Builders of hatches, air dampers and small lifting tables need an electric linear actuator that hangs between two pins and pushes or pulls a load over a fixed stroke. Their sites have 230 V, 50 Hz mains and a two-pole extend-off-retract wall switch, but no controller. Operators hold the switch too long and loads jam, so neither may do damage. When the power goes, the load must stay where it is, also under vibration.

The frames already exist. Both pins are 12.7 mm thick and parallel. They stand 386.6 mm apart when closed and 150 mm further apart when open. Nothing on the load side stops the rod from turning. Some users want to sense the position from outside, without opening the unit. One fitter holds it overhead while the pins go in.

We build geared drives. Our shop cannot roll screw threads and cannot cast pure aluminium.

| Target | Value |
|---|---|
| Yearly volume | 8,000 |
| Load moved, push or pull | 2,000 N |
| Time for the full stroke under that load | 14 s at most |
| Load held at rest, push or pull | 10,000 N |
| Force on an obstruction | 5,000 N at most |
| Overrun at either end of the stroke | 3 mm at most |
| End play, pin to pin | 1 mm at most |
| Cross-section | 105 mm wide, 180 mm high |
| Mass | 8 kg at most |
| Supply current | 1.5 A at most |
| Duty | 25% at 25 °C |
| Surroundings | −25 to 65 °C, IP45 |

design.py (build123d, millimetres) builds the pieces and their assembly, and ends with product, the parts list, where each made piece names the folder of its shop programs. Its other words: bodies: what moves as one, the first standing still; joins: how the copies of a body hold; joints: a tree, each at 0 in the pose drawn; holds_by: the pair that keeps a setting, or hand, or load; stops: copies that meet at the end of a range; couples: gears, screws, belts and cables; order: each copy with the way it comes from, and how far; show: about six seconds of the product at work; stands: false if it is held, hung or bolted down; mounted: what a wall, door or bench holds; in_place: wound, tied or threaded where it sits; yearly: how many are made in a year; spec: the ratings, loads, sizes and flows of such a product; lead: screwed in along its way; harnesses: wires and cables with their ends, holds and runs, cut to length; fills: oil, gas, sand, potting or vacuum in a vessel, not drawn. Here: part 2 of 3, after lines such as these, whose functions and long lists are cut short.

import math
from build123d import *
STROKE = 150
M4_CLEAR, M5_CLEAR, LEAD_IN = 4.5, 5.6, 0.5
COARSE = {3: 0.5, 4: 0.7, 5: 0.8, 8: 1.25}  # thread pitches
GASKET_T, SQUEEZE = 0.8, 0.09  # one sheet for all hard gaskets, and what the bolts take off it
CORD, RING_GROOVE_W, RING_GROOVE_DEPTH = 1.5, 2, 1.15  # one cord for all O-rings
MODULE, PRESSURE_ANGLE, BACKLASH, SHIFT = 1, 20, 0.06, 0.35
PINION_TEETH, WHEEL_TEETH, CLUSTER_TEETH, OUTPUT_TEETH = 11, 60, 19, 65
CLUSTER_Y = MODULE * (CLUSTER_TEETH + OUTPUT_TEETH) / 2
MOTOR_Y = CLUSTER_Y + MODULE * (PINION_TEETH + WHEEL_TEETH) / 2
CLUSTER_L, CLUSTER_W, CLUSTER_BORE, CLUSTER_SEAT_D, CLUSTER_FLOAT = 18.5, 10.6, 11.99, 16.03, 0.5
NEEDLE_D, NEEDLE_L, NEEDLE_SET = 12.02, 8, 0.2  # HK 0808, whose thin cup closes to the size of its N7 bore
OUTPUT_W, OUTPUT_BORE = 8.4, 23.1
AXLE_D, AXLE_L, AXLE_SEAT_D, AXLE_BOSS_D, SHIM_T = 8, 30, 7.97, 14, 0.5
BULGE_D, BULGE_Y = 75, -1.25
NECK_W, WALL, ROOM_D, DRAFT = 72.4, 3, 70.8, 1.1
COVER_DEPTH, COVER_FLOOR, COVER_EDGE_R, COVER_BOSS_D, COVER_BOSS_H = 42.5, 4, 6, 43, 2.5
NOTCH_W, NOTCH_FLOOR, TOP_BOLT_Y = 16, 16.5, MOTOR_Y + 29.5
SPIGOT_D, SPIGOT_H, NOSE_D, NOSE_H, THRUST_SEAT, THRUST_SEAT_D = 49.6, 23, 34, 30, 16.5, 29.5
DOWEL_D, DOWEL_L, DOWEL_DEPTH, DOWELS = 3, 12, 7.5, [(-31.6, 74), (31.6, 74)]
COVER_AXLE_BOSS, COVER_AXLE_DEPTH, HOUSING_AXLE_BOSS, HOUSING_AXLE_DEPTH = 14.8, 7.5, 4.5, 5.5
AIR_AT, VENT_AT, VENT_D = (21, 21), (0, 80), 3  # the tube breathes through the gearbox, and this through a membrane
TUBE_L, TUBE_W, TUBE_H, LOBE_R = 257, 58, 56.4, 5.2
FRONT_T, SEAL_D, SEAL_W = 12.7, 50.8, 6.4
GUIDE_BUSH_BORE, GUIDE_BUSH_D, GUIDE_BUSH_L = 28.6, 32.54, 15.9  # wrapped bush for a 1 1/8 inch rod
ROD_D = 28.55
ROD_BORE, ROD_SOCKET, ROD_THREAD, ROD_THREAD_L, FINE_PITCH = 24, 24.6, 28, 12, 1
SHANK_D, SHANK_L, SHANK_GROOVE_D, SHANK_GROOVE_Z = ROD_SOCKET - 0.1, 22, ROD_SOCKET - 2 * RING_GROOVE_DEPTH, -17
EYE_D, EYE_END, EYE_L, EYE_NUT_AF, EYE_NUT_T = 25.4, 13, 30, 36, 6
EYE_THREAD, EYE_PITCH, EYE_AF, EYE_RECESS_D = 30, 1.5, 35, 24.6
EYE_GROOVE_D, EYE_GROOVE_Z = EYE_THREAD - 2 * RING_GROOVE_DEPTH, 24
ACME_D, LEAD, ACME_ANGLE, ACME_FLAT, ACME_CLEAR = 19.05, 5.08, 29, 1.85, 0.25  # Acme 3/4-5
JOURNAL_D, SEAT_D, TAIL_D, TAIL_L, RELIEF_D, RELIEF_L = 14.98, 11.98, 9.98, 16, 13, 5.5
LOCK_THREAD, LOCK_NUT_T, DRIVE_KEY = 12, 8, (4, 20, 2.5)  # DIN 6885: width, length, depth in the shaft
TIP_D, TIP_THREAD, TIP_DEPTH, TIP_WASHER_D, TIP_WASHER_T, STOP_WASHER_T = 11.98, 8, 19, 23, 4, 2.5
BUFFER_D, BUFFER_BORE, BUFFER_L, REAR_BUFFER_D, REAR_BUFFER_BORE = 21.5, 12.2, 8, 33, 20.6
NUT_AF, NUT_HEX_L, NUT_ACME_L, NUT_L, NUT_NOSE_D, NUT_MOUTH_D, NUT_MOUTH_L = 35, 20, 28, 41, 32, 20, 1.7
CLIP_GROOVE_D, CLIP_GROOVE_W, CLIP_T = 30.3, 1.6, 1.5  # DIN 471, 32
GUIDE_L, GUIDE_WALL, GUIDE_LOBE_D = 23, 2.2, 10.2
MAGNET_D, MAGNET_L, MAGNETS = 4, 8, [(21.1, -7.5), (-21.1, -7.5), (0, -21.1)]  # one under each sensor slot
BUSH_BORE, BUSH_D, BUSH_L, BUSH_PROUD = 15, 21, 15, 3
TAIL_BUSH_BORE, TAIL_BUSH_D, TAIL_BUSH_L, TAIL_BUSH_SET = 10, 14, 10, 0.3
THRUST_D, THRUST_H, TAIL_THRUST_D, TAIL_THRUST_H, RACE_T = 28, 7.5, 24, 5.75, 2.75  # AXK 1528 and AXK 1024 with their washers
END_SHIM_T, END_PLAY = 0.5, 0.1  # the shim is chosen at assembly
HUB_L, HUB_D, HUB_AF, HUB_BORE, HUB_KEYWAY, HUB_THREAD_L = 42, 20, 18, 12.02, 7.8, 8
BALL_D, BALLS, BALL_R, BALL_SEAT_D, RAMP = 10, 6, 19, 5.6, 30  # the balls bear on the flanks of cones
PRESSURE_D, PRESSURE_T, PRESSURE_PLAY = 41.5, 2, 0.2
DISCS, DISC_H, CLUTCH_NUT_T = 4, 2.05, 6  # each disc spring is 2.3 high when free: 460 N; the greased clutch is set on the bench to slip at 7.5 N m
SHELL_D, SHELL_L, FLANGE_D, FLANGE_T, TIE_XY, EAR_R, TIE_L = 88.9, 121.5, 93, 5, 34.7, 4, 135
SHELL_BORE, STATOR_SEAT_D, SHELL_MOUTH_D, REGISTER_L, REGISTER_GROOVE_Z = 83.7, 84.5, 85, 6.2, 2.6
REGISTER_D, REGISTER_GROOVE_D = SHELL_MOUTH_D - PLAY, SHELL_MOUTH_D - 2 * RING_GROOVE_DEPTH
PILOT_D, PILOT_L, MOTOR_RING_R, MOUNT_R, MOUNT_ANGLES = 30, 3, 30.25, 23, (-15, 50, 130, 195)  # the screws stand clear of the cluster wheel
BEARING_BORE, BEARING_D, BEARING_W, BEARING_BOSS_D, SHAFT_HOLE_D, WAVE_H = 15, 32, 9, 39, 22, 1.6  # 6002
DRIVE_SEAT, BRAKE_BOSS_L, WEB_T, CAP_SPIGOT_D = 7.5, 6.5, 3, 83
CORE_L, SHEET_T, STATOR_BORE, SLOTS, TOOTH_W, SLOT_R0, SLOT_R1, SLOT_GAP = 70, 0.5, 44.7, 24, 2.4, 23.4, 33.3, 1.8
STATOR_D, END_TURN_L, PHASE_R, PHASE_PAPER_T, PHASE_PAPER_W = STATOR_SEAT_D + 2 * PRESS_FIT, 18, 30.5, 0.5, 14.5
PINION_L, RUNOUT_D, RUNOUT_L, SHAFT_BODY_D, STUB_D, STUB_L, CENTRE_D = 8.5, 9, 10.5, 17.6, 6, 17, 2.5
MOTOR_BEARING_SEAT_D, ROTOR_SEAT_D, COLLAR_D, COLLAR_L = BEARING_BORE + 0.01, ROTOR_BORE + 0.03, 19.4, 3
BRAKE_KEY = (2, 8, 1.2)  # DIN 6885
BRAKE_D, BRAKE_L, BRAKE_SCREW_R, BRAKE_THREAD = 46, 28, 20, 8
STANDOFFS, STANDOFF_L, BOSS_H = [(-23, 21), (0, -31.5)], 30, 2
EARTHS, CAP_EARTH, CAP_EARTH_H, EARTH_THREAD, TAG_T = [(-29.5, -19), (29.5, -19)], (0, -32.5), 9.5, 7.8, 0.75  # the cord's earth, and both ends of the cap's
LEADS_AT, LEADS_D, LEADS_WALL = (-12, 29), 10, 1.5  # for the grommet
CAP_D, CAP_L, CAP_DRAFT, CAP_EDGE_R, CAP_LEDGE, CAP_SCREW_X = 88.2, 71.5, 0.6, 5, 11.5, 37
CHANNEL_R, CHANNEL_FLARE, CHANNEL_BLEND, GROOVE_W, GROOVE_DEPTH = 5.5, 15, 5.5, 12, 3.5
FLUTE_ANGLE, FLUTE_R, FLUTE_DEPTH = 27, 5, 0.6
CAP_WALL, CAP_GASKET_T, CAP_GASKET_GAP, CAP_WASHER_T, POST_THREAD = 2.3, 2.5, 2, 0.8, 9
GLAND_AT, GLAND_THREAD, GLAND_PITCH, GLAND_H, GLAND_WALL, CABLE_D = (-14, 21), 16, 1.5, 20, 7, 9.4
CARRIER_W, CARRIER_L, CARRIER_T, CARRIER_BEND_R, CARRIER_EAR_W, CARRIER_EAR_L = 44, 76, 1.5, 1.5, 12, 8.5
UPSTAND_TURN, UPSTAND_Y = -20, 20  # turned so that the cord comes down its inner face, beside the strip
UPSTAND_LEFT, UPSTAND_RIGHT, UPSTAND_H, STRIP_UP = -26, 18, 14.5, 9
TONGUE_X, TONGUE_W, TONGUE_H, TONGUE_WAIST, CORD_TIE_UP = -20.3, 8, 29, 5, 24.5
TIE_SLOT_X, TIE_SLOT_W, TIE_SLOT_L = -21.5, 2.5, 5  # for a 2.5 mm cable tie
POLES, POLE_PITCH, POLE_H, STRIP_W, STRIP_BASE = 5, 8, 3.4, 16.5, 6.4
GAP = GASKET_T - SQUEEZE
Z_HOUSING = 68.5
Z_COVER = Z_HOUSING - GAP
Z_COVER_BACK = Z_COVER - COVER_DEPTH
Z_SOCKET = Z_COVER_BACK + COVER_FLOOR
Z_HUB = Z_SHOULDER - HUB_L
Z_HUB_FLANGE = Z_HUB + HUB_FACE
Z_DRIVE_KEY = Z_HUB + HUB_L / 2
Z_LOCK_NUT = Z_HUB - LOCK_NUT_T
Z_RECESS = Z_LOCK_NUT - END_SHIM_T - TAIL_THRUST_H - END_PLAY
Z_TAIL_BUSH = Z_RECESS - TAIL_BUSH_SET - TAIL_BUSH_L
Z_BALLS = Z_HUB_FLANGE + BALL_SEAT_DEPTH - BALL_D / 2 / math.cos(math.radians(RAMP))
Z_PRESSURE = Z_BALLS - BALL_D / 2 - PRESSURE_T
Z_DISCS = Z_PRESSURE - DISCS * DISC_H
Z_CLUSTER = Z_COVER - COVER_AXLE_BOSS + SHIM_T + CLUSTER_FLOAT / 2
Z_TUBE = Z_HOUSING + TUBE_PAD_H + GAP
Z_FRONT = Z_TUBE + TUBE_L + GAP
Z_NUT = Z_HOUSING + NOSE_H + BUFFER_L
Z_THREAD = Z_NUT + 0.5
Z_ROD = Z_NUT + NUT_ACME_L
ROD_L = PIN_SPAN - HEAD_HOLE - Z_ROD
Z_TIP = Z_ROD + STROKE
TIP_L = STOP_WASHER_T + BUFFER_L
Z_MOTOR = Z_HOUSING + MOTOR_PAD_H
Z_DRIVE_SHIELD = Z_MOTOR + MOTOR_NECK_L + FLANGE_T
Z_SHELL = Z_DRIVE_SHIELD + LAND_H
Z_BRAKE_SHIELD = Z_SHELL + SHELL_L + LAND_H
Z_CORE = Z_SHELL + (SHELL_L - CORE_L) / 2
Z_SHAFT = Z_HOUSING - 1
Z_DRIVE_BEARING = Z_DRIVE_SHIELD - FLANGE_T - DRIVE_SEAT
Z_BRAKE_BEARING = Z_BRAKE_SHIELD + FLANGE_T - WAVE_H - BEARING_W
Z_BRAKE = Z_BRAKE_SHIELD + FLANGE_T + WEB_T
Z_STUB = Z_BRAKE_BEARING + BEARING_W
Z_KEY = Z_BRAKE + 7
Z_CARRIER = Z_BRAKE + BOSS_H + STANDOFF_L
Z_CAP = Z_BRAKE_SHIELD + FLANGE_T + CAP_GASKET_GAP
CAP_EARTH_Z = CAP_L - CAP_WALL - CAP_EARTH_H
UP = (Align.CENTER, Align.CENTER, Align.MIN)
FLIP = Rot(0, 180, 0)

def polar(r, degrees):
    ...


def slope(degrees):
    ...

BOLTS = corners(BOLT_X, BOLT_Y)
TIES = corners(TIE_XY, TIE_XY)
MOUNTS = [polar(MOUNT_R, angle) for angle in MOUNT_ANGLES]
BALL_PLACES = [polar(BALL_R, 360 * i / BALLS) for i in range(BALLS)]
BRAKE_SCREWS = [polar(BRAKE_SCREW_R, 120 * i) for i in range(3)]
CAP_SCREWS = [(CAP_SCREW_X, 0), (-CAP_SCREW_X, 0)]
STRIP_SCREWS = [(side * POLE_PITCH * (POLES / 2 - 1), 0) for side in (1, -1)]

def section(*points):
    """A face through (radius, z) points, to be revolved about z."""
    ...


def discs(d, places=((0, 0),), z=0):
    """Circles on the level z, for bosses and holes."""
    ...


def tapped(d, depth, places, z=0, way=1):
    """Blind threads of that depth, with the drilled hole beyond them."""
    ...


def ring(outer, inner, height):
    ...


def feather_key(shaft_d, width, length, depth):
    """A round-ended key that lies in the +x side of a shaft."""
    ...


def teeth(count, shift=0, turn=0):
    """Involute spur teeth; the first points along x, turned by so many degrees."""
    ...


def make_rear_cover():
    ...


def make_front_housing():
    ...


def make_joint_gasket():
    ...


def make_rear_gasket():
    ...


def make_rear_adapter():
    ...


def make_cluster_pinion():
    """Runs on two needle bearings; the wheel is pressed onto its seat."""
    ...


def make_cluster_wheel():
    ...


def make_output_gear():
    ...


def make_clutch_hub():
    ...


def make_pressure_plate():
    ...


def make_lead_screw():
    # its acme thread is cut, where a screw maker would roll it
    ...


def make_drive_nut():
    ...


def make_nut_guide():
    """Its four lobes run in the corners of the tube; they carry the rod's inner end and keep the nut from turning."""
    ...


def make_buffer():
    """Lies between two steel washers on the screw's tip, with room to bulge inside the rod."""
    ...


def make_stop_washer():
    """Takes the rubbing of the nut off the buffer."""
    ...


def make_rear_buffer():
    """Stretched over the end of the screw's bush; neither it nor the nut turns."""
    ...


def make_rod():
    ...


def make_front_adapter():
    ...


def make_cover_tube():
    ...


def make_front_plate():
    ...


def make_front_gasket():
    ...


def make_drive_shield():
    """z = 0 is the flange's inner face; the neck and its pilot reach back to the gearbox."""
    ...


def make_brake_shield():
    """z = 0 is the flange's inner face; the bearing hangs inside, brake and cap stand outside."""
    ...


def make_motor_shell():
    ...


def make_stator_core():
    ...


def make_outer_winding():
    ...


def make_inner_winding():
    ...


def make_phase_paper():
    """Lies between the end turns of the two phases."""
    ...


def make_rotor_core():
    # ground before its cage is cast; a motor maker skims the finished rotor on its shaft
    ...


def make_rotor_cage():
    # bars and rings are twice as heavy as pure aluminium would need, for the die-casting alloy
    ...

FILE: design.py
def shaft_steps():
    """Along the motor shaft: the ends of the hob's run-out, drive bearing's seat and rotor seat, the brake bearing's seat, and the stub's end."""
    return [PINION_L + RUNOUT_L] + [z - Z_SHAFT for z in (Z_DRIVE_BEARING + BEARING_W, Z_CORE, Z_CORE + CORE_L, Z_BRAKE_BEARING, Z_STUB, Z_STUB + STUB_L)]


def make_motor_shaft():
    """Every pressed seat has a lead-in and a shoulder."""
    neck_end, drive, core_start, core_end, brake, stub_start, end = shaft_steps()
    runout, seat, body, collar, core, stub = [d / 2 for d in (RUNOUT_D, MOTOR_BEARING_SEAT_D, SHAFT_BODY_D, COLLAR_D, ROTOR_SEAT_D, STUB_D)]
    with BuildPart() as shaft:
        extrude(teeth(PINION_TEETH, SHIFT, -90), PINION_L)
        revolve(section((0, PINION_L), (runout, PINION_L), (runout, neck_end), (seat - LEAD_IN, neck_end), (seat, neck_end + 1), (seat, drive), (body, drive),
                        (body, core_start - COLLAR_L), (collar, core_start - COLLAR_L), (collar, core_start), (core, core_start), (core, core_end), (body, core_end + 2),
                        (body, brake), (seat, brake), (seat, stub_start - 1), (seat - LEAD_IN, stub_start), (stub, stub_start), (stub, end - LEAD_IN), (stub - LEAD_IN, end), (0, end)), Axis.Z)
        add(Pos(0, 0, Z_KEY - Z_SHAFT) * feather_key(STUB_D, *BRAKE_KEY), mode=Mode.SUBTRACT)
        for z, way in ((0, 1), (end, -1)):  # centres for grinding
            revolve(section((0, z), (CENTRE_D / 2, z), (0, z + way * CENTRE_D / 2 / slope(30))), Axis.Z, mode=Mode.SUBTRACT)
    return shaft.part


def cap_body(wall, lean):
    """The cap's skin, or the room that lies one wall inside it."""
    r, ledge, top = CAP_D / 2 - wall, CAP_LEDGE - wall, CAP_L - wall
    with BuildSketch() as channel:
        with BuildLine():
            low, high = [polar(CHANNEL_R + wall, side * (90 + CHANNEL_FLARE)) for side in (-1, 1)]
            ThreePointArc(low, (-CHANNEL_R - wall, 0), high)
            Polyline(high, Vector(high) + polar(20, CHANNEL_FLARE), Vector(low) + polar(20, -CHANNEL_FLARE), low)
        make_face()
    with BuildSketch(Plane.XY.offset(ledge)) as waist:
        Circle(r - ledge * slope(lean))
        with PolarLocations(CAP_SCREW_X, 2):
            add(channel.sketch, mode=Mode.SUBTRACT)
        fillet(waist.vertices().filter_by(lambda v: abs(v.X) > CAP_SCREW_X), CHANNEL_BLEND - wall)
    half, floor = GROOVE_W / 2 + 0.6 * wall, top - GROOVE_DEPTH
    with BuildSketch(Plane.YZ) as groove:
        Polygon((-half + 1, floor), (half - 1, floor), (half + 1, top), (half + 5, top), (half + 5, top + 5), (-half - 5, top + 5), (-half - 5, top), (-half - 1, top), align=None)
        fillet(groove.vertices().filter_by(lambda v: abs(v.X) < half + 2), 2)
    with BuildPart() as body:
        extrude(waist.sketch, top - ledge)
        draft(body.faces().filter_by(Plane.XY, reverse=True), Plane.XY.offset(ledge), lean)
        fillet(body.edges().group_by(Axis.Z)[-1], CAP_EDGE_R - wall)
        extrude(discs(2 * r), ledge, taper=lean)
        extrude(groove.sketch, r, both=True, mode=Mode.SUBTRACT)
    return body.part


def make_motor_cap():
    with BuildPart() as cap:
        add(cap_body(0, CAP_DRAFT))
        add(cap_body(CAP_WALL, 1.1), mode=Mode.SUBTRACT)
        extrude(discs(GLAND_THREAD + 6, [GLAND_AT], CAP_L - 1), 1 - GLAND_WALL, taper=3)
        extrude(discs(GLAND_THREAD, [GLAND_AT], CAP_L), -GLAND_WALL, mode=Mode.SUBTRACT)
        extrude(discs(M4_CLEAR, CAP_SCREWS, CAP_LEDGE), -CAP_WALL, mode=Mode.SUBTRACT)
        extrude(discs(9.6, [CAP_EARTH], CAP_L - CAP_WALL), -CAP_EARTH_H, taper=3)  # for the earth lead
        add(tapped(4, EARTH_THREAD, [CAP_EARTH], CAP_EARTH_Z), mode=Mode.SUBTRACT)
        with Locations(Rot(0, 0, FLUTE_ANGLE), Rot(0, 0, 180 - FLUTE_ANGLE)), Locations(Pos(CAP_D / 2 + FLUTE_R - FLUTE_DEPTH, 0) * Rot(0, -CAP_DRAFT, 0)):
            Cylinder(FLUTE_R, 2 * CAP_L, mode=Mode.SUBTRACT)  # a shallow flute along each shoulder
    return cap.part


def make_cap_gasket():
    return ring(CAP_SPIGOT_D + 6.4, CAP_SPIGOT_D + 0.2, CAP_GASKET_T)


def carrier_floor():
    """The carrier up to the start of its bend, with an ear for the upper post and a relief beside the bend."""
    with BuildSketch() as sketch:
        RectangleRounded(CARRIER_W, CARRIER_L, 20)
        with Locations(Rot(0, 0, UPSTAND_TURN) * Pos(0, UPSTAND_Y - CARRIER_BEND_R)):
            Rectangle(CARRIER_L, CARRIER_L, align=(Align.CENTER, Align.MIN), mode=Mode.SUBTRACT)
            with Locations((UPSTAND_LEFT, 0)):
                Rectangle(UPSTAND_RIGHT - UPSTAND_LEFT, CARRIER_EAR_W, align=(Align.MIN, Align.MAX))
                RectangleRounded(2 * CARRIER_EAR_L, CARRIER_EAR_W, 5, align=(Align.CENTER, Align.MAX))
                Circle(CARRIER_T / 2, align=(Align.MAX, Align.CENTER), mode=Mode.SUBTRACT)
        fillet(sketch.vertices().filter_by(lambda v: abs(v.X + CARRIER_W / 2) < 0.01 and v.Y > 0), CARRIER_T)
        add(discs(M4_CLEAR, STANDOFFS), mode=Mode.SUBTRACT)
    return sketch.sketch


def carrier_upstand():
    """The carrier beyond its bend: the strip's seat, a waisted tongue for the cord's tie, and a slot for the tie of the leads."""
    foot = CARRIER_T + CARRIER_BEND_R
    with BuildSketch() as sketch:
        with Locations((UPSTAND_LEFT, foot)):
            Rectangle(UPSTAND_RIGHT - UPSTAND_LEFT, UPSTAND_H - foot, align=Align.MIN)
        with Locations((TONGUE_X, foot)):
            Rectangle(TONGUE_W, TONGUE_H - foot, align=(Align.CENTER, Align.MIN))
        with Locations((TONGUE_X, CORD_TIE_UP)), GridLocations(TONGUE_W + TONGUE_WAIST, 1, 2, 1):
            SlotOverall(TONGUE_W, 4, mode=Mode.SUBTRACT)
        fillet(sketch.vertices().filter_by(lambda v: v.Y > foot + 1), CARRIER_T / 2)
        with Locations((TIE_SLOT_X, STRIP_UP)):
            SlotOverall(TIE_SLOT_L, TIE_SLOT_W, rotation=90, mode=Mode.SUBTRACT)
        add(Pos(0, STRIP_UP) * discs(1.7, STRIP_SCREWS), mode=Mode.SUBTRACT)
    return sketch.sketch


def make_carrier():
    """Carries the capacitor over the brake, and on its upstand the terminal strip and the cord's end."""
    with BuildPart() as upstand:
        with BuildSketch(Plane.XZ.offset(CARRIER_BEND_R - UPSTAND_Y)), Locations((UPSTAND_LEFT, 0)):
            Rectangle(UPSTAND_RIGHT - UPSTAND_LEFT, CARRIER_T, align=Align.MIN)
        revolve(axis=Axis((0, UPSTAND_Y - CARRIER_BEND_R, CARRIER_T + CARRIER_BEND_R), (1, 0, 0)), revolution_arc=90)
        extrude(Plane.XZ.offset(-UPSTAND_Y) * carrier_upstand(), CARRIER_T, dir=(0, 1, 0))
    with BuildPart() as carrier:
        extrude(carrier_floor(), CARRIER_T)
        add(Rot(0, 0, UPSTAND_TURN) * upstand.part)
    return carrier.part


# ---- Bought parts

def hexagon(af, height, z=0):
    """A hexagon with its top corners turned off."""
    with BuildPart() as part:
        with BuildSketch(Plane.XY.offset(z)):
            RegularPolygon(af / 2, 6, major_radius=False)
        extrude(amount=height)
        revolve(section((0, z), (af, z), (af, z + height - 0.3 * af), (0.48 * af, z + height), (0, z + height)), Axis.Z, mode=Mode.INTERSECT)
    return part.part


def shank(d, length):
    return section((0, 0), (d / 2, 0), (d / 2, 0.12 * d - length), (0.38 * d, -length), (0, -length))


def washer_bolt(d, length, af):
    with BuildPart() as bolt:
        revolve(shank(d, length), Axis.Z)
        revolve(section((0, 0), (d + 0.1, 0), (d + 0.1, 0.7), (af / 2, 1.1), (0, 1.1)), Axis.Z)
        add(hexagon(af, 0.92 * d))
    return bolt.part


def pan_screw(d, length, head_d, head_h):
    with BuildPart() as screw:
        Cylinder(head_d / 2, head_h, align=UP)
        fillet(screw.edges().group_by(Axis.Z)[-1], 0.55 * head_h)
        revolve(shank(d, length), Axis.Z)
        with BuildSketch(Plane.XY.offset(head_h)):
            Rectangle(d, d / 4)
            Rectangle(d / 4, d)
        extrude(amount=-head_h / 2, mode=Mode.SUBTRACT)
    return screw.part


def socket_screw(d, length, head_d, key):
    with BuildPart() as screw:
        Cylinder(head_d / 2, d, align=UP)
        revolve(shank(d, length), Axis.Z)
        with BuildSketch(Plane.XY.offset(d)):
            RegularPolygon(key / 2, 6, major_radius=False)
        extrude(amount=-0.55 * d, mode=Mode.SUBTRACT)
    return screw.part


def pin(d, length):
    with BuildPart() as part:
        Cylinder(d / 2, length, align=UP)
        chamfer(part.edges().filter_by(GeomType.CIRCLE), 0.3)
    return part.part


def make_eye_nut():
    with BuildPart() as nut:
        add(hexagon(EYE_NUT_AF, EYE_NUT_T))
        Cylinder(EYE_THREAD / 2, EYE_NUT_T, align=UP, mode=Mode.SUBTRACT)
    return nut.part


def slotted_nut(outside, thread_d, height, slot):
    with BuildPart() as nut:
        add(ring(outside, thread_d, height))
        with PolarLocations(outside / 2, 4):
            Box(slot, slot, height, align=UP, mode=Mode.SUBTRACT)
    return nut.part


def make_disc_spring():
    with BuildPart() as disc:
        revolve(section((20, 0), (20, 1), (10.2, DISC_H), (10.2, DISC_H - 1)), Axis.Z)
    return disc.part


def make_wave_washer():
    rise = (WAVE_H - 0.4) / 2
    rims = [Edge.make_spline([(*polar(r, a), rise + polar(rise, 3 * a)[0]) for a in range(0, 360, 10)], periodic=True) for r in (13.2, 15.8)]
    with BuildPart() as washer:
        extrude(Face.make_surface_from_curves(*rims), 0.4, dir=(0, 0, 1))
    return washer.part


def thrust_bearing(outside, bore, height):
    """The housing washer with the caged needles on it, and the shaft washer."""
    return ring(outside, bore + 0.1, height - RACE_T), Pos(0, 0, height - RACE_T) * ring(outside, bore, RACE_T)


def make_circlip():
    with BuildPart() as clip:
        with BuildSketch():
            add([discs(CLIP_GROOVE_D + 5.8, [(0, 0.7)]), discs(6, [(4.9, -17), (-4.9, -17)])])
            add([discs(CLIP_GROOVE_D), discs(2.5, [(4.9, -17.3), (-4.9, -17.3)])], mode=Mode.SUBTRACT)
            Rectangle(4.7, 25, align=(Align.CENTER, Align.MAX), mode=Mode.SUBTRACT)
        extrude(amount=CLIP_T)
    return clip.part


def make_rod_seal():
    r, rim = ROD_D / 2, SEAL_D / 2
    with BuildPart() as seal:
        revolve(section((r + 1, 0), (rim, 0), (rim, SEAL_W - 0.4), (rim - 0.4, SEAL_W), (19.6, SEAL_W), (19.2, 3), (17.2, 3),
                         (16.8, SEAL_W - 0.8), (r + 1, SEAL_W - 0.4), (r, SEAL_W - 1), (r, 3)), Axis.Z)
        with BuildSketch(Plane.XY.offset(SEAL_W)):  # two sunk fields in its face
            Circle(23.8)
            Circle(18, mode=Mode.SUBTRACT)
            Rectangle(19, SEAL_D, mode=Mode.INTERSECT)
        extrude(amount=-0.7, mode=Mode.SUBTRACT)
    return seal.part


def make_gland():
    with BuildPart() as gland:
        extrude(discs(GLAND_THREAD, z=-8), GLAND_H + 2)
        extrude(discs(18.6, z=6), GLAND_H - 6)
        fillet(gland.edges().group_by(Axis.Z)[-1], 4)
        add([ring(19, GLAND_THREAD, 1), hexagon(19, 2.5, 1), hexagon(19, 10.5, 5.5)])  # on its sealing ring
        extrude(discs(CABLE_D, z=-8), GLAND_H + 8, mode=Mode.SUBTRACT)
    return gland.part


def make_brake_body():
    with BuildPart() as body:
        add([ring(BRAKE_D, 12, 3), Pos(0, 0, 7) * ring(BRAKE_D, 12, BRAKE_L - 7)])
        extrude(discs(5, BRAKE_SCREWS), BRAKE_L)
        extrude(discs(3.2, BRAKE_SCREWS), BRAKE_L, mode=Mode.SUBTRACT)
    return body.part


def make_brake_disc():
    with BuildPart() as disc:
        add([Pos(0, 0, 3) * ring(33, STUB_D, 4), Pos(0, 0, 3) * ring(10.5, STUB_D, 8)])
        Box(STUB_D / 2 + 1, BRAKE_KEY[0], BRAKE_L, align=(Align.MIN, Align.CENTER, Align.MIN), mode=Mode.SUBTRACT)
    return disc.part


def make_standoff():
    with BuildPart() as standoff:
        add(hexagon(7, STANDOFF_L))
        revolve(shank(4, 8), Axis.Z)
        extrude(discs(4, z=STANDOFF_L), -8, mode=Mode.SUBTRACT)
    return standoff.part


def make_capacitor():
    """Its ear lies at the origin."""
    with BuildPart() as capacitor:
        with Locations((0, 23.5)):
            Box(48, 38, 28, align=UP)
        with BuildSketch():
            SlotCenterPoint((0, 3), (0, 6), 9)
            Circle(2.15, mode=Mode.SUBTRACT)
        extrude(amount=2.5)
    return capacitor.part


def make_terminal_strip():
    with BuildPart() as strip:
        Box(POLES * POLE_PITCH - 1, STRIP_W, STRIP_BASE, align=UP)
        with GridLocations(POLE_PITCH, 8.4, POLES, 2):
            Cylinder(3, 13, align=UP)
            with Locations((0, 0, 10)):
                Cylinder(2.2, 3, align=UP, mode=Mode.SUBTRACT)
        with Locations(*STRIP_SCREWS):
            Cylinder(1.35, 13, align=UP, mode=Mode.SUBTRACT)
        with Locations((0, 0, POLE_H)), GridLocations(POLE_PITCH, 1, POLES, 1):
            Cylinder(1.4, 17, rotation=(90, 0, 0), mode=Mode.SUBTRACT)
    return strip.part


def make_earth_tag():
    with BuildPart() as tag:
        with BuildSketch():
            Circle(4)
            Rectangle(8, 2.8, align=(Align.MIN, Align.CENTER))
            Circle(2.15, mode=Mode.SUBTRACT)
        extrude(amount=TAG_T)
        with Locations((12, 0, 1.65)):
            Cylinder(2.15, 10, rotation=(0, 90, 0))
    return tag.part


def make_grommet():
    with BuildPart() as grommet:
        with Locations((0, 0, 1), (0, 0, -LEADS_WALL - 1)):
            Cylinder(LEADS_D / 2 + 2, 2)
        fillet(grommet.edges(), 0.8)
        extrude(discs(LEADS_D), -LEADS_WALL)
        extrude(discs(7, z=2), -LEADS_WALL - 4, mode=Mode.SUBTRACT)
        fillet(grommet.edges().filter_by(GeomType.CIRCLE).filter_by(lambda e: abs(e.radius - 3.5) < 0.01), 0.4)
    return grommet.part


# ---- The product: the rod points to -x, the motor lies on top

FRAME = Location(Plane((0, 0, BULGE_D / 2 - BULGE_Y), x_dir=(0, -1, 0), z_dir=(-1, 0, 0)))
FORWARD, BACK, SIDE = [-1, 0, 0], [1, 0, 0], [0, -1, 0]
Z_CAPACITOR = Z_CARRIER + CARRIER_T
Z_END_TURNS = Z_CORE + CORE_L + END_TURN_L
Z_SEAL = Z_FRONT + FRONT_T - SEAL_W
Z_AXLE_BOSS = Z_HOUSING + HOUSING_AXLE_BOSS
SWITCH_R, SWITCH_ANGLE, SWITCH_L, SWITCH_H, TOOTHED_T = 31, -30, 14, 4, 0.5


def at(z, x=0, y=0):
    return FRAME * Pos(x, y, z)


def motor(z, x=0, y=0):
    return at(z, x, MOTOR_Y + y)


def on_turns(angle):
    """On the stator's end turns: x points outward, y round them toward the grommet."""
    return motor(Z_END_TURNS) * Rot(0, 0, angle)


# The three earth bosses, seen from the motor's axis; each tag points along its x
EARTH_SEATS = [Pos(*EARTHS[0], Z_BRAKE + BOSS_H) * Rot(0, 0, 85), Pos(*EARTHS[1], Z_BRAKE + BOSS_H) * Rot(0, 0, 220), Pos(*CAP_EARTH, Z_CAP + CAP_EARTH_Z) * Rot(0, 0, 185) * FLIP]
# What the wiring is laid out from: the outer faces of brake shield and cap, the first turned with the carrier's upstand, the strip, and the windings' ends
SHIELD, CAP_FACE = motor(Z_BRAKE), motor(Z_CAP + CAP_L)
UPSTAND, CARRIER_UP = SHIELD * Rot(0, 0, UPSTAND_TURN), BOSS_H + STANDOFF_L
STRIP = UPSTAND * Pos(0, UPSTAND_Y + CARRIER_T, CARRIER_UP + STRIP_UP) * Rot(-90, 0, 0)
SWITCH, TAILS = on_turns(SWITCH_ANGLE) * Pos(SWITCH_R, 0), on_turns(SWITCH_ANGLE + 18)


if __name__ == "__main__":
    short_bolt, long_bolt, tie_bolt, motor_bolt = washer_bolt(5, 25, 8), washer_bolt(5, 80, 8), washer_bolt(4, TIE_L, 6), washer_bolt(4, 12, 6)
    pan, short_pan, brake_screw, strip_screw = pan_screw(4, 10, 8, 3.1), pan_screw(4, 8, 8, 3.1), socket_screw(3, 35, 5.5, 2.5), pan_screw(2.2, 9.5, 4.2, 1.8)
    shim, dowel, magnet = ring(AXLE_BOSS_D, AXLE_D, SHIM_T), pin(DOWEL_D, DOWEL_L), pin(MAGNET_D, MAGNET_L)
    thrust_race, thrust_washer = thrust_bearing(THRUST_D, BUSH_BORE, THRUST_H)
    tail_race, tail_washer = thrust_bearing(TAIL_THRUST_D, TAIL_BUSH_BORE, TAIL_THRUST_H)
    cup, needles = ring(NEEDLE_D, AXLE_D + 2.1, NEEDLE_L), ring(AXLE_D + 2, AXLE_D, NEEDLE_L)
    needle_places = [at(Z_CLUSTER + z, 0, CLUSTER_Y) for z in (NEEDLE_SET, CLUSTER_L - NEEDLE_SET - NEEDLE_L)]
    outer_ring, inner_ring = ring(BEARING_D, 21, BEARING_W), ring(20.4, BEARING_BORE, BEARING_W)
    plate, disc, ball, standoff = make_pressure_plate(), make_disc_spring(), Sphere(BALL_D / 2), make_standoff()
    tag, toothed_washer, cap_washer = make_earth_tag(), ring(8, 4.3, TOOTHED_T), ring(9, 4.3, CAP_WASHER_T)
    shell_ring, paper = Torus((REGISTER_GROOVE_D + SHELL_MOUTH_D) / 4, CORD / 2), make_phase_paper()
    assembly = Compound(children=[
        at(Z_HOUSING) * make_front_housing(),  # Front housing-1
        at(Z_COVER - SQUEEZE / 2) * make_joint_gasket(),  # Joint gasket-1
        at(Z_COVER) * FLIP * make_rear_cover(),  # Rear cover-1
        at(Z_SOCKET, *VENT_AT) * Cylinder(6.35, 0.3, align=UP),  # Vent membrane-1
        *[at(Z_HOUSING - DOWEL_L / 2, x, y) * dowel for x, y in DOWELS],  # Dowel
        *[at(Z_COVER_BACK, x, y) * FLIP * long_bolt for x, y in BOLTS],  # Long bolt
        at(Z_COVER - NOTCH_FLOOR, 0, TOP_BOLT_Y) * FLIP * short_bolt,  # Top bolt-1
        at(0) * make_rear_adapter(),  # Rear adapter-1

        at(EYE_GROOVE_Z + RING_GROOVE_W / 2) * Torus((EYE_GROOVE_D + EYE_THREAD) / 4, CORD / 2),  # Adapter O-ring-1
        at(Z_COVER_BACK - COVER_BOSS_H) * Rot(0, 180, 20) * make_eye_nut(),  # Adapter nut-1
        at(Z_HOUSING + NOSE_H + BUSH_PROUD - BUSH_L) * ring(BUSH_D, BUSH_BORE, BUSH_L),  # Bush-1
        at(Z_HOUSING + THRUST_SEAT) * FLIP * thrust_race,  # Thrust bearing race-1
        at(Z_HOUSING + THRUST_SEAT) * FLIP * thrust_washer,  # Thrust bearing shaft washer-1
        at(Z_TAIL_BUSH) * ring(TAIL_BUSH_D, TAIL_BUSH_BORE, TAIL_BUSH_L),  # Tail bush-1
        at(Z_RECESS + END_PLAY) * tail_race,  # Tail bearing race-1
        at(Z_RECESS + END_PLAY) * tail_washer,  # Tail bearing shaft washer-1
        at(Z_LOCK_NUT - END_SHIM_T) * ring(16, TAIL_BUSH_BORE, END_SHIM_T),  # End shim-1
        at(Z_LOCK_NUT) * slotted_nut(22, LOCK_THREAD, LOCK_NUT_T, 3),  # Lock nut-1
        at(Z_AXLE_BOSS + HOUSING_AXLE_DEPTH - 0.6 - AXLE_L, 0, CLUSTER_Y) * pin(AXLE_D, AXLE_L),  # Axle pin-1
        *[at(z, 0, CLUSTER_Y) * shim for z in (Z_AXLE_BOSS - SHIM_T, Z_COVER - COVER_AXLE_BOSS)],  # Shim
        at(Z_CLUSTER, 0, CLUSTER_Y) * make_cluster_pinion(),  # Cluster pinion-1
        at(Z_CLUSTER + CLUSTER_W, 0, CLUSTER_Y) * make_cluster_wheel(),  # Cluster wheel-1
        *[place * cup for place in needle_places],  # Needle bearing cup
        *[place * needles for place in needle_places],  # Needle bearing needles
        at(Z_HUB) * make_clutch_hub(),  # Clutch hub-1
        at(Z_DRIVE_KEY) * feather_key(SEAT_D, *DRIVE_KEY),  # Drive key-1
        at(Z_HUB_FLANGE - 0.1 - OUTPUT_W) * make_output_gear(),  # Output gear-1
        *[at(Z_BALLS, x, y) * ball for x, y in BALL_PLACES],  # Clutch ball
        *[at(z) * plate for z in (Z_PRESSURE, Z_DISCS - PRESSURE_T)],  # Pressure plate
        *[at(Z_PRESSURE - DISC_H * (i + i % 2)) * Rot(0, 180 * (i + 1), 0) * disc for i in range(DISCS)],  # Disc spring
        at(Z_DISCS - PRESSURE_T - CLUTCH_NUT_T) * slotted_nut(32, HUB_D, CLUTCH_NUT_T, 4),  # Clutch nut-1
        at(Z_THREAD) * make_lead_screw(),  # Lead screw-1
        at(Z_NUT - BUFFER_L) * make_rear_buffer(),  # Rear buffer-1
        at(Z_TIP) * make_stop_washer(),  # Stop washer-1
        at(Z_TIP + STOP_WASHER_T) * make_buffer(),  # Buffer-1
        at(Z_TIP + TIP_L) * ring(TIP_WASHER_D, 8.4, TIP_WASHER_T),  # Tip washer-1
        at(Z_TIP + TIP_L + TIP_WASHER_T) * socket_screw(TIP_THREAD, 20, 13, 6),  # Tip screw-1
        at(Z_NUT) * make_drive_nut(),  # Drive nut-1
        at(Z_NUT) * make_nut_guide(),  # Nut guide-1
        at(Z_NUT + GUIDE_L) * make_circlip(),  # Circlip-1
        *[at(Z_NUT, x, y) * magnet for x, y in MAGNETS],  # Magnet
        at(Z_ROD) * make_rod(),  # Rod-1
        at(Z_ROD + ROD_L) * make_front_adapter(),  # Front adapter-1
        at(Z_ROD + ROD_L + SHANK_GROOVE_Z + RING_GROOVE_W / 2) * Torus((SHANK_GROOVE_D + ROD_SOCKET) / 4, CORD / 2),  # Rod O-ring-1
        at(Z_TUBE - GAP - SQUEEZE / 2) * make_rear_gasket(),  # Rear gasket-1
        at(Z_TUBE) * make_cover_tube(),  # Cover tube-1
        at(Z_TUBE + TUBE_L - SQUEEZE / 2) * make_front_gasket(),  # Front gasket-1
        at(Z_FRONT) * make_front_plate(),  # Front plate-1
        at(Z_SEAL - GUIDE_BUSH_L) * ring(GUIDE_BUSH_D, GUIDE_BUSH_BORE, GUIDE_BUSH_L),  # Guide bush-1
        at(Z_SEAL) * make_rod_seal(),  # Rod seal-1
        *[at(Z_FRONT + FRONT_T, x, y) * short_bolt for x, y in BOLTS],  # Front bolt
        motor(Z_MOTOR - RING_GROOVE_DEPTH / 2) * Torus(MOTOR_RING_R, CORD / 2),  # Motor O-ring-1
        *[motor(Z_MOTOR - WALL, x, y) * FLIP * motor_bolt for x, y in MOUNTS],  # Motor screw
        motor(Z_DRIVE_SHIELD) * make_drive_shield(),  # Drive shield-1
        *[motor(z + way * (REGISTER_GROOVE_Z + RING_GROOVE_W / 2)) * shell_ring for z, way in ((Z_DRIVE_SHIELD, 1), (Z_BRAKE_SHIELD, -1))],  # Shell O-ring
        motor(Z_SHELL) * make_motor_shell(),  # Motor shell-1
        motor(Z_BRAKE_SHIELD) * make_brake_shield(),  # Brake shield-1
        *[motor(Z_DRIVE_SHIELD - FLANGE_T, x, y) * FLIP * tie_bolt for x, y in TIES],  # Tie bolt
        motor(Z_CORE) * make_stator_core(),  # Stator core-1
        motor(Z_CORE) * make_outer_winding(),  # Outer winding-1
        motor(Z_CORE) * make_inner_winding(),  # Inner winding-1
        *[place * Pos(0, 0, 3) * paper for place in (motor(Z_CORE) * FLIP, motor(Z_CORE + CORE_L))],  # Phase paper
        SWITCH * Box(7, SWITCH_L, SWITCH_H, align=UP),  # Thermal switch-1
        motor(Z_SHAFT) * make_motor_shaft(),  # Motor shaft-1
        motor(Z_CORE) * make_rotor_core(),  # Rotor core-1
        motor(Z_CORE) * make_rotor_cage(),  # Rotor cage-1
        *[motor(z) * inner_ring for z in (Z_DRIVE_BEARING, Z_BRAKE_BEARING)],  # Motor bearing inner ring
        *[motor(z) * outer_ring for z in (Z_DRIVE_BEARING, Z_BRAKE_BEARING)],  # Motor bearing outer ring
        motor(Z_STUB) * make_wave_washer(),  # Wave washer-1
        motor(Z_KEY) * feather_key(STUB_D, *BRAKE_KEY),  # Brake key-1
        motor(Z_BRAKE) * make_brake_body(),  # Brake body-1
        motor(Z_BRAKE) * make_brake_disc(),  # Brake disc-1
        *[motor(Z_BRAKE + BRAKE_L, x, y) * brake_screw for x, y in BRAKE_SCREWS],  # Brake screw
        motor(Z_BRAKE - WEB_T + LEADS_WALL, *LEADS_AT) * make_grommet(),  # Grommet-1
        *[motor(0) * seat * toothed_washer for seat in EARTH_SEATS],  # Toothed washer
        *[motor(0) * seat * Pos(0, 0, TOOTHED_T) * tag for seat in EARTH_SEATS],  # Earth tag
        *[motor(0) * seat * Pos(0, 0, TOOTHED_T + TAG_T) * short_pan for seat in EARTH_SEATS],  # Earth screw
        *[motor(Z_BRAKE + BOSS_H, x, y) * standoff for x, y in STANDOFFS],  # Standoff
        motor(Z_CARRIER) * make_carrier(),  # Carrier-1
        motor(Z_CAPACITOR, *STANDOFFS[1]) * make_capacitor(),  # Run capacitor-1
        *[motor(Z_CAPACITOR + ear, x, y) * short_pan for (x, y), ear in zip(STANDOFFS, (0, 2.5))],  # Carrier screw
        STRIP * make_terminal_strip(),  # Terminal strip-1
        *[STRIP * Pos(x, y, STRIP_BASE) * strip_screw for x, y in STRIP_SCREWS],  # Strip screw
        motor(Z_CAP - (CAP_GASKET_GAP + CAP_GASKET_T) / 2) * make_cap_gasket(),  # Cap gasket-1
        motor(Z_CAP) * make_motor_cap(),  # Motor cap-1
        *[motor(Z_CAP + CAP_LEDGE, x, y) * cap_washer for x, y in CAP_SCREWS],  # Cap washer
        *[motor(Z_CAP + CAP_LEDGE + CAP_WASHER_T, x, y) * pan for x, y in CAP_SCREWS],  # Cap screw
        motor(Z_CAP + CAP_L, *GLAND_AT) * make_gland(),  # Cable gland-1
    ])


def made(name, material, finish, **more):
    return {name: {"folder": name.lower().replace(" ", "_"), "material": material, "finish": finish, **more}}


def bought(what, material, finish, grams, **more):
    return {"bought": what, "material": material, "finish": finish, "grams": grams, **more}


def thread(male, d, pitch, start, end, x=0, y=0):
    return {"male": male, "d": d, "pitch": pitch, "from": [x, y, start], "to": [x, y, end]}


def bolt(d, length, finish):
    # serrations under the head lock it and bite through the paint, for the earth; drawn plain
    return bought(f"serrated hex washer-head bolt M{d} x {length}, class 8.8", "steel, class 8.8", finish, round(2 + d * d * length / 162, 1),
                  threads=[thread(True, d, COARSE[d], -max(1, length - 30), -length)])


def copies(name, count):
    return [f"{name}-{i + 1}" for i in range(count)]


def put(names, way, travel):
    return {"put": [names] if isinstance(names, str) else names, "from": way, "travel": travel}


def spot(frame, x=0, y=0, z=0):
    return [round(value, 2) for value in (frame * Pos(x, y, z)).position]


def heading(frame, x, y, z):
    return [round(value, 4) for value in (frame * Pos(x, y, z)).position - frame.position]


def led(frame, *points):
    """Where the fitter leads a wire."""
    return [spot(frame, *point) for point in points]


def wire_end(on, by, frame, place, out, **more):
    return {"on": on, "by": by, "at": spot(frame, *place), "out": heading(frame, *out), **more}


def wire_hold(frame, place, along, **more):
    return {"at": spot(frame, *place), "along": heading(frame, *along), **more}


def pole(number, side, **more):
    """A ferrule in the strip: side 1 faces the gland, -1 the motor."""
    return wire_end("Terminal strip-1", "ferrule", STRIP, (POLE_PITCH * (number - (POLES + 1) / 2), -side * STRIP_W / 2, POLE_H), (0, -side, 0), **more)


def earth(number):
    """The mouth of an earth tag's barrel."""
    return wire_end(f"Earth screw-{number}", "ring M4", motor(0) * EARTH_SEATS[number - 1], (17, 0, TOOTHED_T + 1.65), (1, 0, 0), drawn=f"Earth tag-{number}")


BLACK = "black paint"
GASKET_SHEET = "aramid paper"
RATIO = WHEEL_TEETH * OUTPUT_TEETH / PINION_TEETH / CLUSTER_TEETH
SCREW_TURN = 360 * STROKE / LEAD
BRAKE = "spring-applied brake 0.5 N m, 230 V AC 7 W coil with rectifier, bore 6, 46 x 28, flange"
THRUST = "needle thrust bearing AXK 1528 with two LS 1528 washers, bore 15, outside 28, height 7.5, 36 kN at rest"
TAIL_THRUST = "needle thrust bearing AXK 1024 with LS and AS washers, bore 10, outside 24, height 5.75, 25 kN at rest"
NEEDLES = "needle roller bearing with a drawn cup, HK 0808, bore 8, outside 12, width 8"
GREASE = "lithium complex EP grease"

# Wiring. The strip's poles: 1 common of windings and brake, 2 brake, 3 neutral, 4 extend, 5 retract
AMPS, WINDING_AMPS, BRAKE_AMPS = 1.25, 1, 0.03
LEAD_WIRE, BRAKE_WIRE = "0.5 mm2 silicone 600 V", "AWG24 silicone 600 V"
CORD_TIE = CARRIER_UP + CORD_TIE_UP
ON_CARRIER = {"after": "Carrier screw-1"}
BRANCH = wire_hold(UPSTAND, (-8, 31, 18), (1, 0, 0), **ON_CARRIER)  # where the leads fan out to the strip
# The stator's four leads are threaded bare through the grommet as the brake shield goes on, and get their ferrules once the carrier is fast
STATOR_LEADS = {
    "name": "Stator", "after": "Thermal switch-1",
    "ends": {
        "switch": wire_end("Thermal switch-1", "lead", SWITCH, (0, SWITCH_L / 2, SWITCH_H / 2), (0, 1, 0), row=heading(SWITCH, 1, 0, 0), pitch=2.5),
        # start and finish of each winding; each joint has a glass sleeve of its own, and is varnished with the stator
        **{name: wire_end(f"{name.title()} winding-1", "weld", TAILS, (r, 0, 1), (0, 1, 0), row=heading(TAILS, 1, 0, 0), pitch=3) for name, r in (("outer", 35.5), ("inner", 26.5))},
        "star": wire_hold(on_turns(30), (SWITCH_R, 0, 3), (0, 1, 0), by="splice"),
        **{f"pole {n}": pole(n, -1, fitted_in_place=True, **ON_CARRIER) for n in (1, 3, 4, 5)},
    },
    "holds": {
        "lacing": wire_hold(on_turns(65), (SWITCH_R + 1.5, 0, 2.8), (0, 1, 0), by="tape", on="Outer winding-1"),
        "post": wire_hold(SHIELD * Pos(*STANDOFFS[0]), (*polar(6.3, 30), 14), (0, 0, 1), tie="Standoff-1", **ON_CARRIER),
        "branch": BRANCH,
    },
    "runs": [
        ["switch", 26.5, "star"], ["outer", 24, "star"], ["inner", 21, "star"], ["star", 19.5, "lacing"],
        {"via": ["lacing", 53, *led(SHIELD, (-6, 31, -13.5), (*LEADS_AT, -7.5), (*LEADS_AT, 3)), "post"], "cover": "white sleeve", "dressed": True},
        ["post", 23, "pole 1"], ["post", 28, "branch"], ["branch", 16, "pole 3"], ["branch", 23, "pole 4"], ["branch", 31, "pole 5"],
    ],
    "wires": [
        ["N", "pole 3.1", "switch.1", f"{LEAD_WIRE} blue", AMPS],
        ["COMMON", "switch.2", "star.1", f"{LEAD_WIRE} white", AMPS],
        ["COMMON", "outer.2", "star.1", f"{LEAD_WIRE} white", WINDING_AMPS],
        ["COMMON", "inner.2", "star.1", f"{LEAD_WIRE} white", WINDING_AMPS],
        ["COMMON", "pole 1.1", "star.1", f"{LEAD_WIRE} white", BRAKE_AMPS],
        ["EXTEND", "pole 4.1", "outer.1", f"{LEAD_WIRE} brown", WINDING_AMPS],
        ["RETRACT", "pole 5.1", "inner.1", f"{LEAD_WIRE} black", WINDING_AMPS],
    ],
}
# The capacitor's leads share twin ferrules with the windings'. The brake returns through the thermal switch, so that it closes when the motor is cut out
UNIT_LEADS = {
    "name": "Capacitor and brake", **ON_CARRIER,
    "ends": {
        "capacitor": wire_end("Run capacitor-1", "lead", SHIELD, (-21, 11, 56), (0, 1, 0), row=SIDE, pitch=2.5),
        "brake": wire_end("Brake body-1", "lead", SHIELD * Rot(0, 0, 60), (BRAKE_D / 2, 0, 12), (1, 0, 0), row=FORWARD, pitch=2),
        "pole 1": pole(1, 1),
        **{f"pole {n}": pole(n, -1) for n in (2, 4, 5)},
    },
    "holds": {
        "branch": BRANCH,
        "slot": wire_hold(UPSTAND, (UPSTAND_LEFT + 2, UPSTAND_Y + CARRIER_T + 2, CARRIER_UP + STRIP_UP), (0, 0, 1), tie="Carrier-1"),
    },
    "runs": [
        ["capacitor", 33, spot(SHIELD, -22, 24, 56), "slot", 32, "branch"], ["branch", 23, "pole 4"], ["branch", 31, "pole 5"],
        ["brake", 31, spot(UPSTAND, -5, 27, 12), "pole 2"], ["brake", 21, "branch"], ["slot", 29, spot(UPSTAND, -20, 27, 59), "pole 1"],
    ],
    "wires": [
        ["EXTEND", "pole 4.1", "capacitor.1", f"{LEAD_WIRE} orange", WINDING_AMPS],
        ["RETRACT", "pole 5.1", "capacitor.2", f"{LEAD_WIRE} orange", WINDING_AMPS],
        ["BRAKE", "pole 2.1", "brake.1", f"{BRAKE_WIRE} red", BRAKE_AMPS],
        ["COMMON", "pole 1.1", "brake.2", f"{BRAKE_WIRE} red", BRAKE_AMPS],
    ],
}
# The fuse and the two-pole extend-off-retract switch, which feeds the brake in both directions, belong to the installation
CORES = [("BRAKE", "grey", "pole 2", BRAKE_AMPS), ("N", "blue", "pole 3", AMPS), ("EXTEND", "brown", "pole 4", AMPS), ("RETRACT", "black", "pole 5", AMPS), ("PE", "green-yellow", "earth", 0)]
# The cord is wired and tied with the cap off; the cap slides down it, and the gland's nut is tightened last
SUPPLY_CORD = {
    "name": "Cord", "after": "Earth screw-1",
    "ends": {
        "mains": {"by": "open", "at": spot(CAP_FACE, -9, 19, 66), "out": [1, 0.25, 0.15]},  # it goes on to loose ends, 600 from the gland
        "jacket": wire_hold(SHIELD, (*GLAND_AT, CORD_TIE - 7), (0, 0, -1), by="strip"),
        **{f"pole {n}": pole(n, 1) for n in range(2, POLES + 1)},
        "earth": earth(1),
    },
    "holds": {
        "gland": wire_hold(CAP_FACE, (*GLAND_AT, 12), (0, 0, -1), by="Cable gland-1", after="Cap screw-1"),
        "tongue": wire_hold(SHIELD, (*GLAND_AT, CORD_TIE), (0, 0, -1), tie="Carrier-1"),
        "post": wire_hold(SHIELD * Pos(*STANDOFFS[0]), (*polar(4.8, 210), 20), (0, 0, -1), tie="Standoff-1"),
    },
    "runs": [
        ["mains", 54.5, "gland", 26, "tongue", 7, "jacket"],
        ["jacket", 51, *led(UPSTAND, (-14, 12.5, 42), (-7.5, 11.5, 52), (-7.5, 18, 61)), "pole 2"],
        ["jacket", 55, *led(UPSTAND, (-13, 13, 42), (-4, 13, 52), (-2, 19, 61.5)), "pole 3"],
        ["jacket", 57, *led(UPSTAND, (-12, 13.5, 42), (-1, 14, 52), (4, 19, 61.5)), "pole 4"],
        ["jacket", 62, *led(UPSTAND, (-11, 14, 42), (2, 16.5, 52), (10, 21, 61.5)), "pole 5"],
        # the earth core has a loop, so that it is the last to come taut if the cord is torn out
        {"via": ["jacket", 92, *led(SHIELD, (-14, 21, 42), (-26, 25, 42), (-26, 25, 65), (-31, 13, 65), (-30, 13, 31)), "post"], "dressed": True}, ["post", 30, "earth"],
    ],
    "cables": [{"kind": "5x0.75 rubber cable H05BB-F", "d": CABLE_D, "from": "mains", "to": "jacket",
                "cores": [[net, str(i), str(i), colour, amps] for i, (net, colour, _, amps) in enumerate(CORES, 1)]}],
    "wires": [[net, f"jacket.{i}", f"{end}.1", f"0.75 mm2 flex {colour}", amps] for i, (net, colour, end, amps) in enumerate(CORES, 1)],
}
# Long enough to screw to the shield while the cap lies beside the motor; its slack folds behind the capacitor, away from all that is live
CAP_BOND = {
    "name": "Cap earth", "after": "Earth screw-2",
    "ends": {"shield": earth(2), "cap": earth(3)},
    "holds": {"post": wire_hold(SHIELD * Pos(*STANDOFFS[1]), (0, -4.7, 22), (-1, 0, 1), tie="Standoff-2")},
    "runs": [["shield", 28, "post", 120, *led(SHIELD, (-18, -30, 28), (-29, -21, 35), (-20, -30, 43), (15, -31, 43), (23, -29.5, 50)), "cap"]],
    "wires": [["PE", "shield.1", "cap.1", "0.75 mm2 silicone green-yellow"]],
}

product = {
    "name": "Electric linear actuator, 230 V, 2250 N, 150 mm stroke",
    "yearly": 8000,
    "pieces": {
        **made("Front housing", "aluminium A380", BLACK),
        **made("Rear cover", "aluminium A380", BLACK),
        **made("Joint gasket", GASKET_SHEET, "black"),
        **made("Rear gasket", GASKET_SHEET, "black"),
        **made("Front gasket", GASKET_SHEET, "black"),
        **made("Rear adapter", "steel C45", "zinc steel"),
        **made("Cluster pinion", "case-hardening steel 16MnCr5", "steel"),
        **made("Cluster wheel", "sintered steel", "dark steel"),
        **made("Output gear", "sintered steel", "dark steel"),
        **made("Clutch hub", "case-hardening steel 16MnCr5", "steel"),
        **made("Pressure plate", "case-hardening steel 16MnCr5", "dark steel"),
        **made("Lead screw", "alloy steel 42CrMo4", "blackened steel"),
        **made("Buffer", "rubber PU", "#c8a046 plastic"),
        **made("Rear buffer", "rubber PU", "#c8a046 plastic"),
        **made("Stop washer", "steel C45", "dark steel"),
        **made("Drive nut", "bronze CuSn12", "bronze", threads=[thread(False, ROD_THREAD, FINE_PITCH, NUT_ACME_L, NUT_L)]),
        **made("Nut guide", "acetal (POM)", "white plastic"),
        **made("Rod", "stainless steel 304", "polished stainless steel", set=True, threads=[thread(True, ROD_THREAD, FINE_PITCH, 0, ROD_THREAD_L + 1)]),
        **made("Front adapter", "steel C45", "zinc steel"),
        **made("Cover tube", "aluminium 6063-T6", "aluminium"),
        **made("Front plate", "aluminium 6063-T6", "aluminium"),
        **made("Drive shield", "aluminium A380", BLACK),
        **made("Brake shield", "aluminium A380", BLACK),
        **made("Motor shell", "mild steel S235", BLACK),
        **made("Stator core", "electrical steel M400-50A", "dark steel"),
        **made("Outer winding", "copper winding", "copper"),
        **made("Inner winding", "copper winding", "copper"),
        **made("Phase paper", "aramid paper", "white plastic"),
        **made("Motor shaft", "alloy steel 42CrMo4", "steel"),
        **made("Rotor core", "electrical steel M400-50A", "dark steel"),
        **made("Rotor cage", "aluminium A380", "aluminium"),
        **made("Carrier", "galvanised steel DX51D", "zinc steel"),
        **made("Cap gasket", "rubber NBR", "black rubber"),
        **made("Motor cap", "aluminium A380", BLACK),
        "Dowel": {"bought": "ISO2338 3x12"},
        "Axle pin": bought("hardened dowel pin 8 h6 x 30, ground steel, 60 HRC", "hardened steel", "ground steel", 11.8),
        "Needle bearing cup": bought(NEEDLES, "bearing steel 100Cr6", "steel", 1.5),
        "Needle bearing needles": bought(NEEDLES, "bearing steel 100Cr6", "ground steel", 1.2),
        "Shim": bought("shim ring 8 x 14 x 0.5, steel, DIN 988", "steel", "steel", 0.4),
        "Long bolt": bolt(5, 80, BLACK),
        "Top bolt": bolt(5, 25, BLACK),
        "Front bolt": bolt(5, 25, "zinc steel"),
        "Tie bolt": bolt(4, TIE_L, BLACK),
        "Adapter nut": bought("thin nut DIN 80705 M30 x 1.5", "steel", "zinc steel", 19, threads=[thread(False, EYE_THREAD, EYE_PITCH, 0, EYE_NUT_T)]),
        "Adapter O-ring": {"bought": "ORING 27x1.5"},
        "Rod O-ring": {"bought": "ORING 22x1.5"},
        "Motor O-ring": {"bought": "ORING 59x1.5"},
        "Shell O-ring": {"bought": "ORING 82x1.5"},
        "Vent membrane": bought("self-adhesive breather patch, microporous film on a polyester carrier, 12.7 across, IP67", "polyester", "white plastic", 0.05),
        "Bush": bought("sintered bronze bush 15 x 21 x 15", "sintered bronze SINT-A50, oil-soaked", "bronze", 17),
        "Tail bush": bought("sintered bronze bush 10 x 14 x 10", "sintered bronze SINT-A50, oil-soaked", "bronze", 5),
        "Guide bush": bought("wrapped plain bush for a 1 1/8 inch rod, 28.6 x 32.54 x 15.9, steel-backed PTFE", "tinned steel lined with bronze and PTFE", "tin", 22),
        "Thrust bearing race": bought(THRUST, "bearing steel 100Cr6", "ground steel", 13),
        "Thrust bearing shaft washer": bought(THRUST, "bearing steel 100Cr6", "ground steel", 9),
        "Tail bearing race": bought(TAIL_THRUST, "bearing steel 100Cr6", "ground steel", 6),
        "Tail bearing shaft washer": bought(TAIL_THRUST, "bearing steel 100Cr6", "ground steel", 8),
        "End shim": bought("shim ring 10 x 16 x 0.5, steel, DIN 988", "steel", "steel", 0.5),
        "Lock nut": bought("precision lock nut M12 x 1, 22 x 8, radial screws", "alloy steel 42CrMo4", "blackened steel", 16,
                           threads=[thread(False, LOCK_THREAD, FINE_PITCH, 0, LOCK_NUT_T)]),
        "Drive key": bought("round-ended feather key, 4 square, 20 long", "steel C45", "steel", 2.4),
        "Clutch ball": {"bought": "BALL 10"},
        "Disc spring": bought("disc spring DIN 2093 C, 40 x 20.4 x 1, 1020 N", "spring steel 51CrV4", "dark steel", 7.3),
        "Clutch nut": bought("slotted lock nut KM4, M20 x 1, with thread lock", "steel", "steel", 21, threads=[thread(False, HUB_D, FINE_PITCH, 0, CLUTCH_NUT_T)]),
        "Tip washer": bought("heavy clamping washer DIN 6340, 8.4 x 23 x 4, hardened", "hardened steel", "blackened steel", 11.3),
        "Tip screw": {"bought": "ISO4762 M8x20"},
        "Circlip": bought("shaft circlip DIN 471 32 x 1.5, groove 30.3 x 1.6", "spring steel", "blackened steel", 3.5, flexible=True),
        "Magnet": {"bought": "MAGNET 4x8"},
        "Rod seal": bought("wiper lip seal 28.6 x 50.8 x 6.4, NBR", "rubber NBR", "black rubber", 14),
        "Motor screw": bolt(4, 12, "zinc steel"),
        "Earth screw": {"bought": "ISO7045 M4x8"},
        "Carrier screw": {"bought": "ISO7045 M4x8"},
        "Cap screw": {"bought": "ISO7045 M4x10", "finish": BLACK},
        "Cap washer": {"bought": "NYLON M4", "finish": "black plastic"},
        "Toothed washer": bought("toothed lock washer DIN 6798 A, 4.3 x 8 x 0.5", "spring steel", "zinc steel", 0.1),
        "Thermal switch": bought("self-holding winding thermostat 110 C, opens when hot, its heater keeps it open until the supply is off, 250 V 6 A", "steel in a polyester sleeve", "white plastic", 3),
        "Motor bearing inner ring": {"bought": "BEARING 6002"},  # the 2RS kind, whose seals keep the gearbox's grease out of the motor; drawn without them
        "Motor bearing outer ring": {"bought": "BEARING 6002"},
        # sold for the 6201, which has the 32 outside of the 6002
        "Wave washer": bought("wave spring washer for bearing 6201, 31.6 x 26.4 x 0.4, 50 N", "spring steel", "steel", 0.7, flexible=True),
        "Brake key": bought("round-ended feather key, 2 square, 8 long", "steel C45", "steel", 0.2),
        "Brake body": bought(BRAKE, "mild steel S235", "zinc steel", 215),
        "Brake disc": bought(BRAKE, "steel hub, aluminium disc with linings", "black", 13),
        "Brake screw": {"bought": "ISO4762 M3x35"},
        "Grommet": bought("rubber grommet for a 10 mm hole, 10 x 7, 1.5 mm panel", "rubber", "black rubber", 0.68, flexible=True),
        "Earth tag": bought("crimped earth ring lug for an M4 screw and 0.5 to 1.5 mm2 wire", "copper, tinned", "tin", 0.6),
        "Standoff": bought("brass hexagon pillar, 30 high, M4 stud and M4 socket", "brass", "brass", 10.5,
                           threads=[thread(True, 4, COARSE[4], 0, -8), thread(False, 4, COARSE[4], STANDOFF_L, STANDOFF_L - 8)]),
        "Run capacitor": bought("motor run capacitor 8 uF 500 V, 105 C, fail-safe class S3, 48 x 38 x 28, leads", "PBT filled with film and resin", "black plastic", 66),
        "Terminal strip": bought("terminal strip, 5 poles, 2.5 mm2, 450 V, 24 A", "pa6", "white plastic", 11),
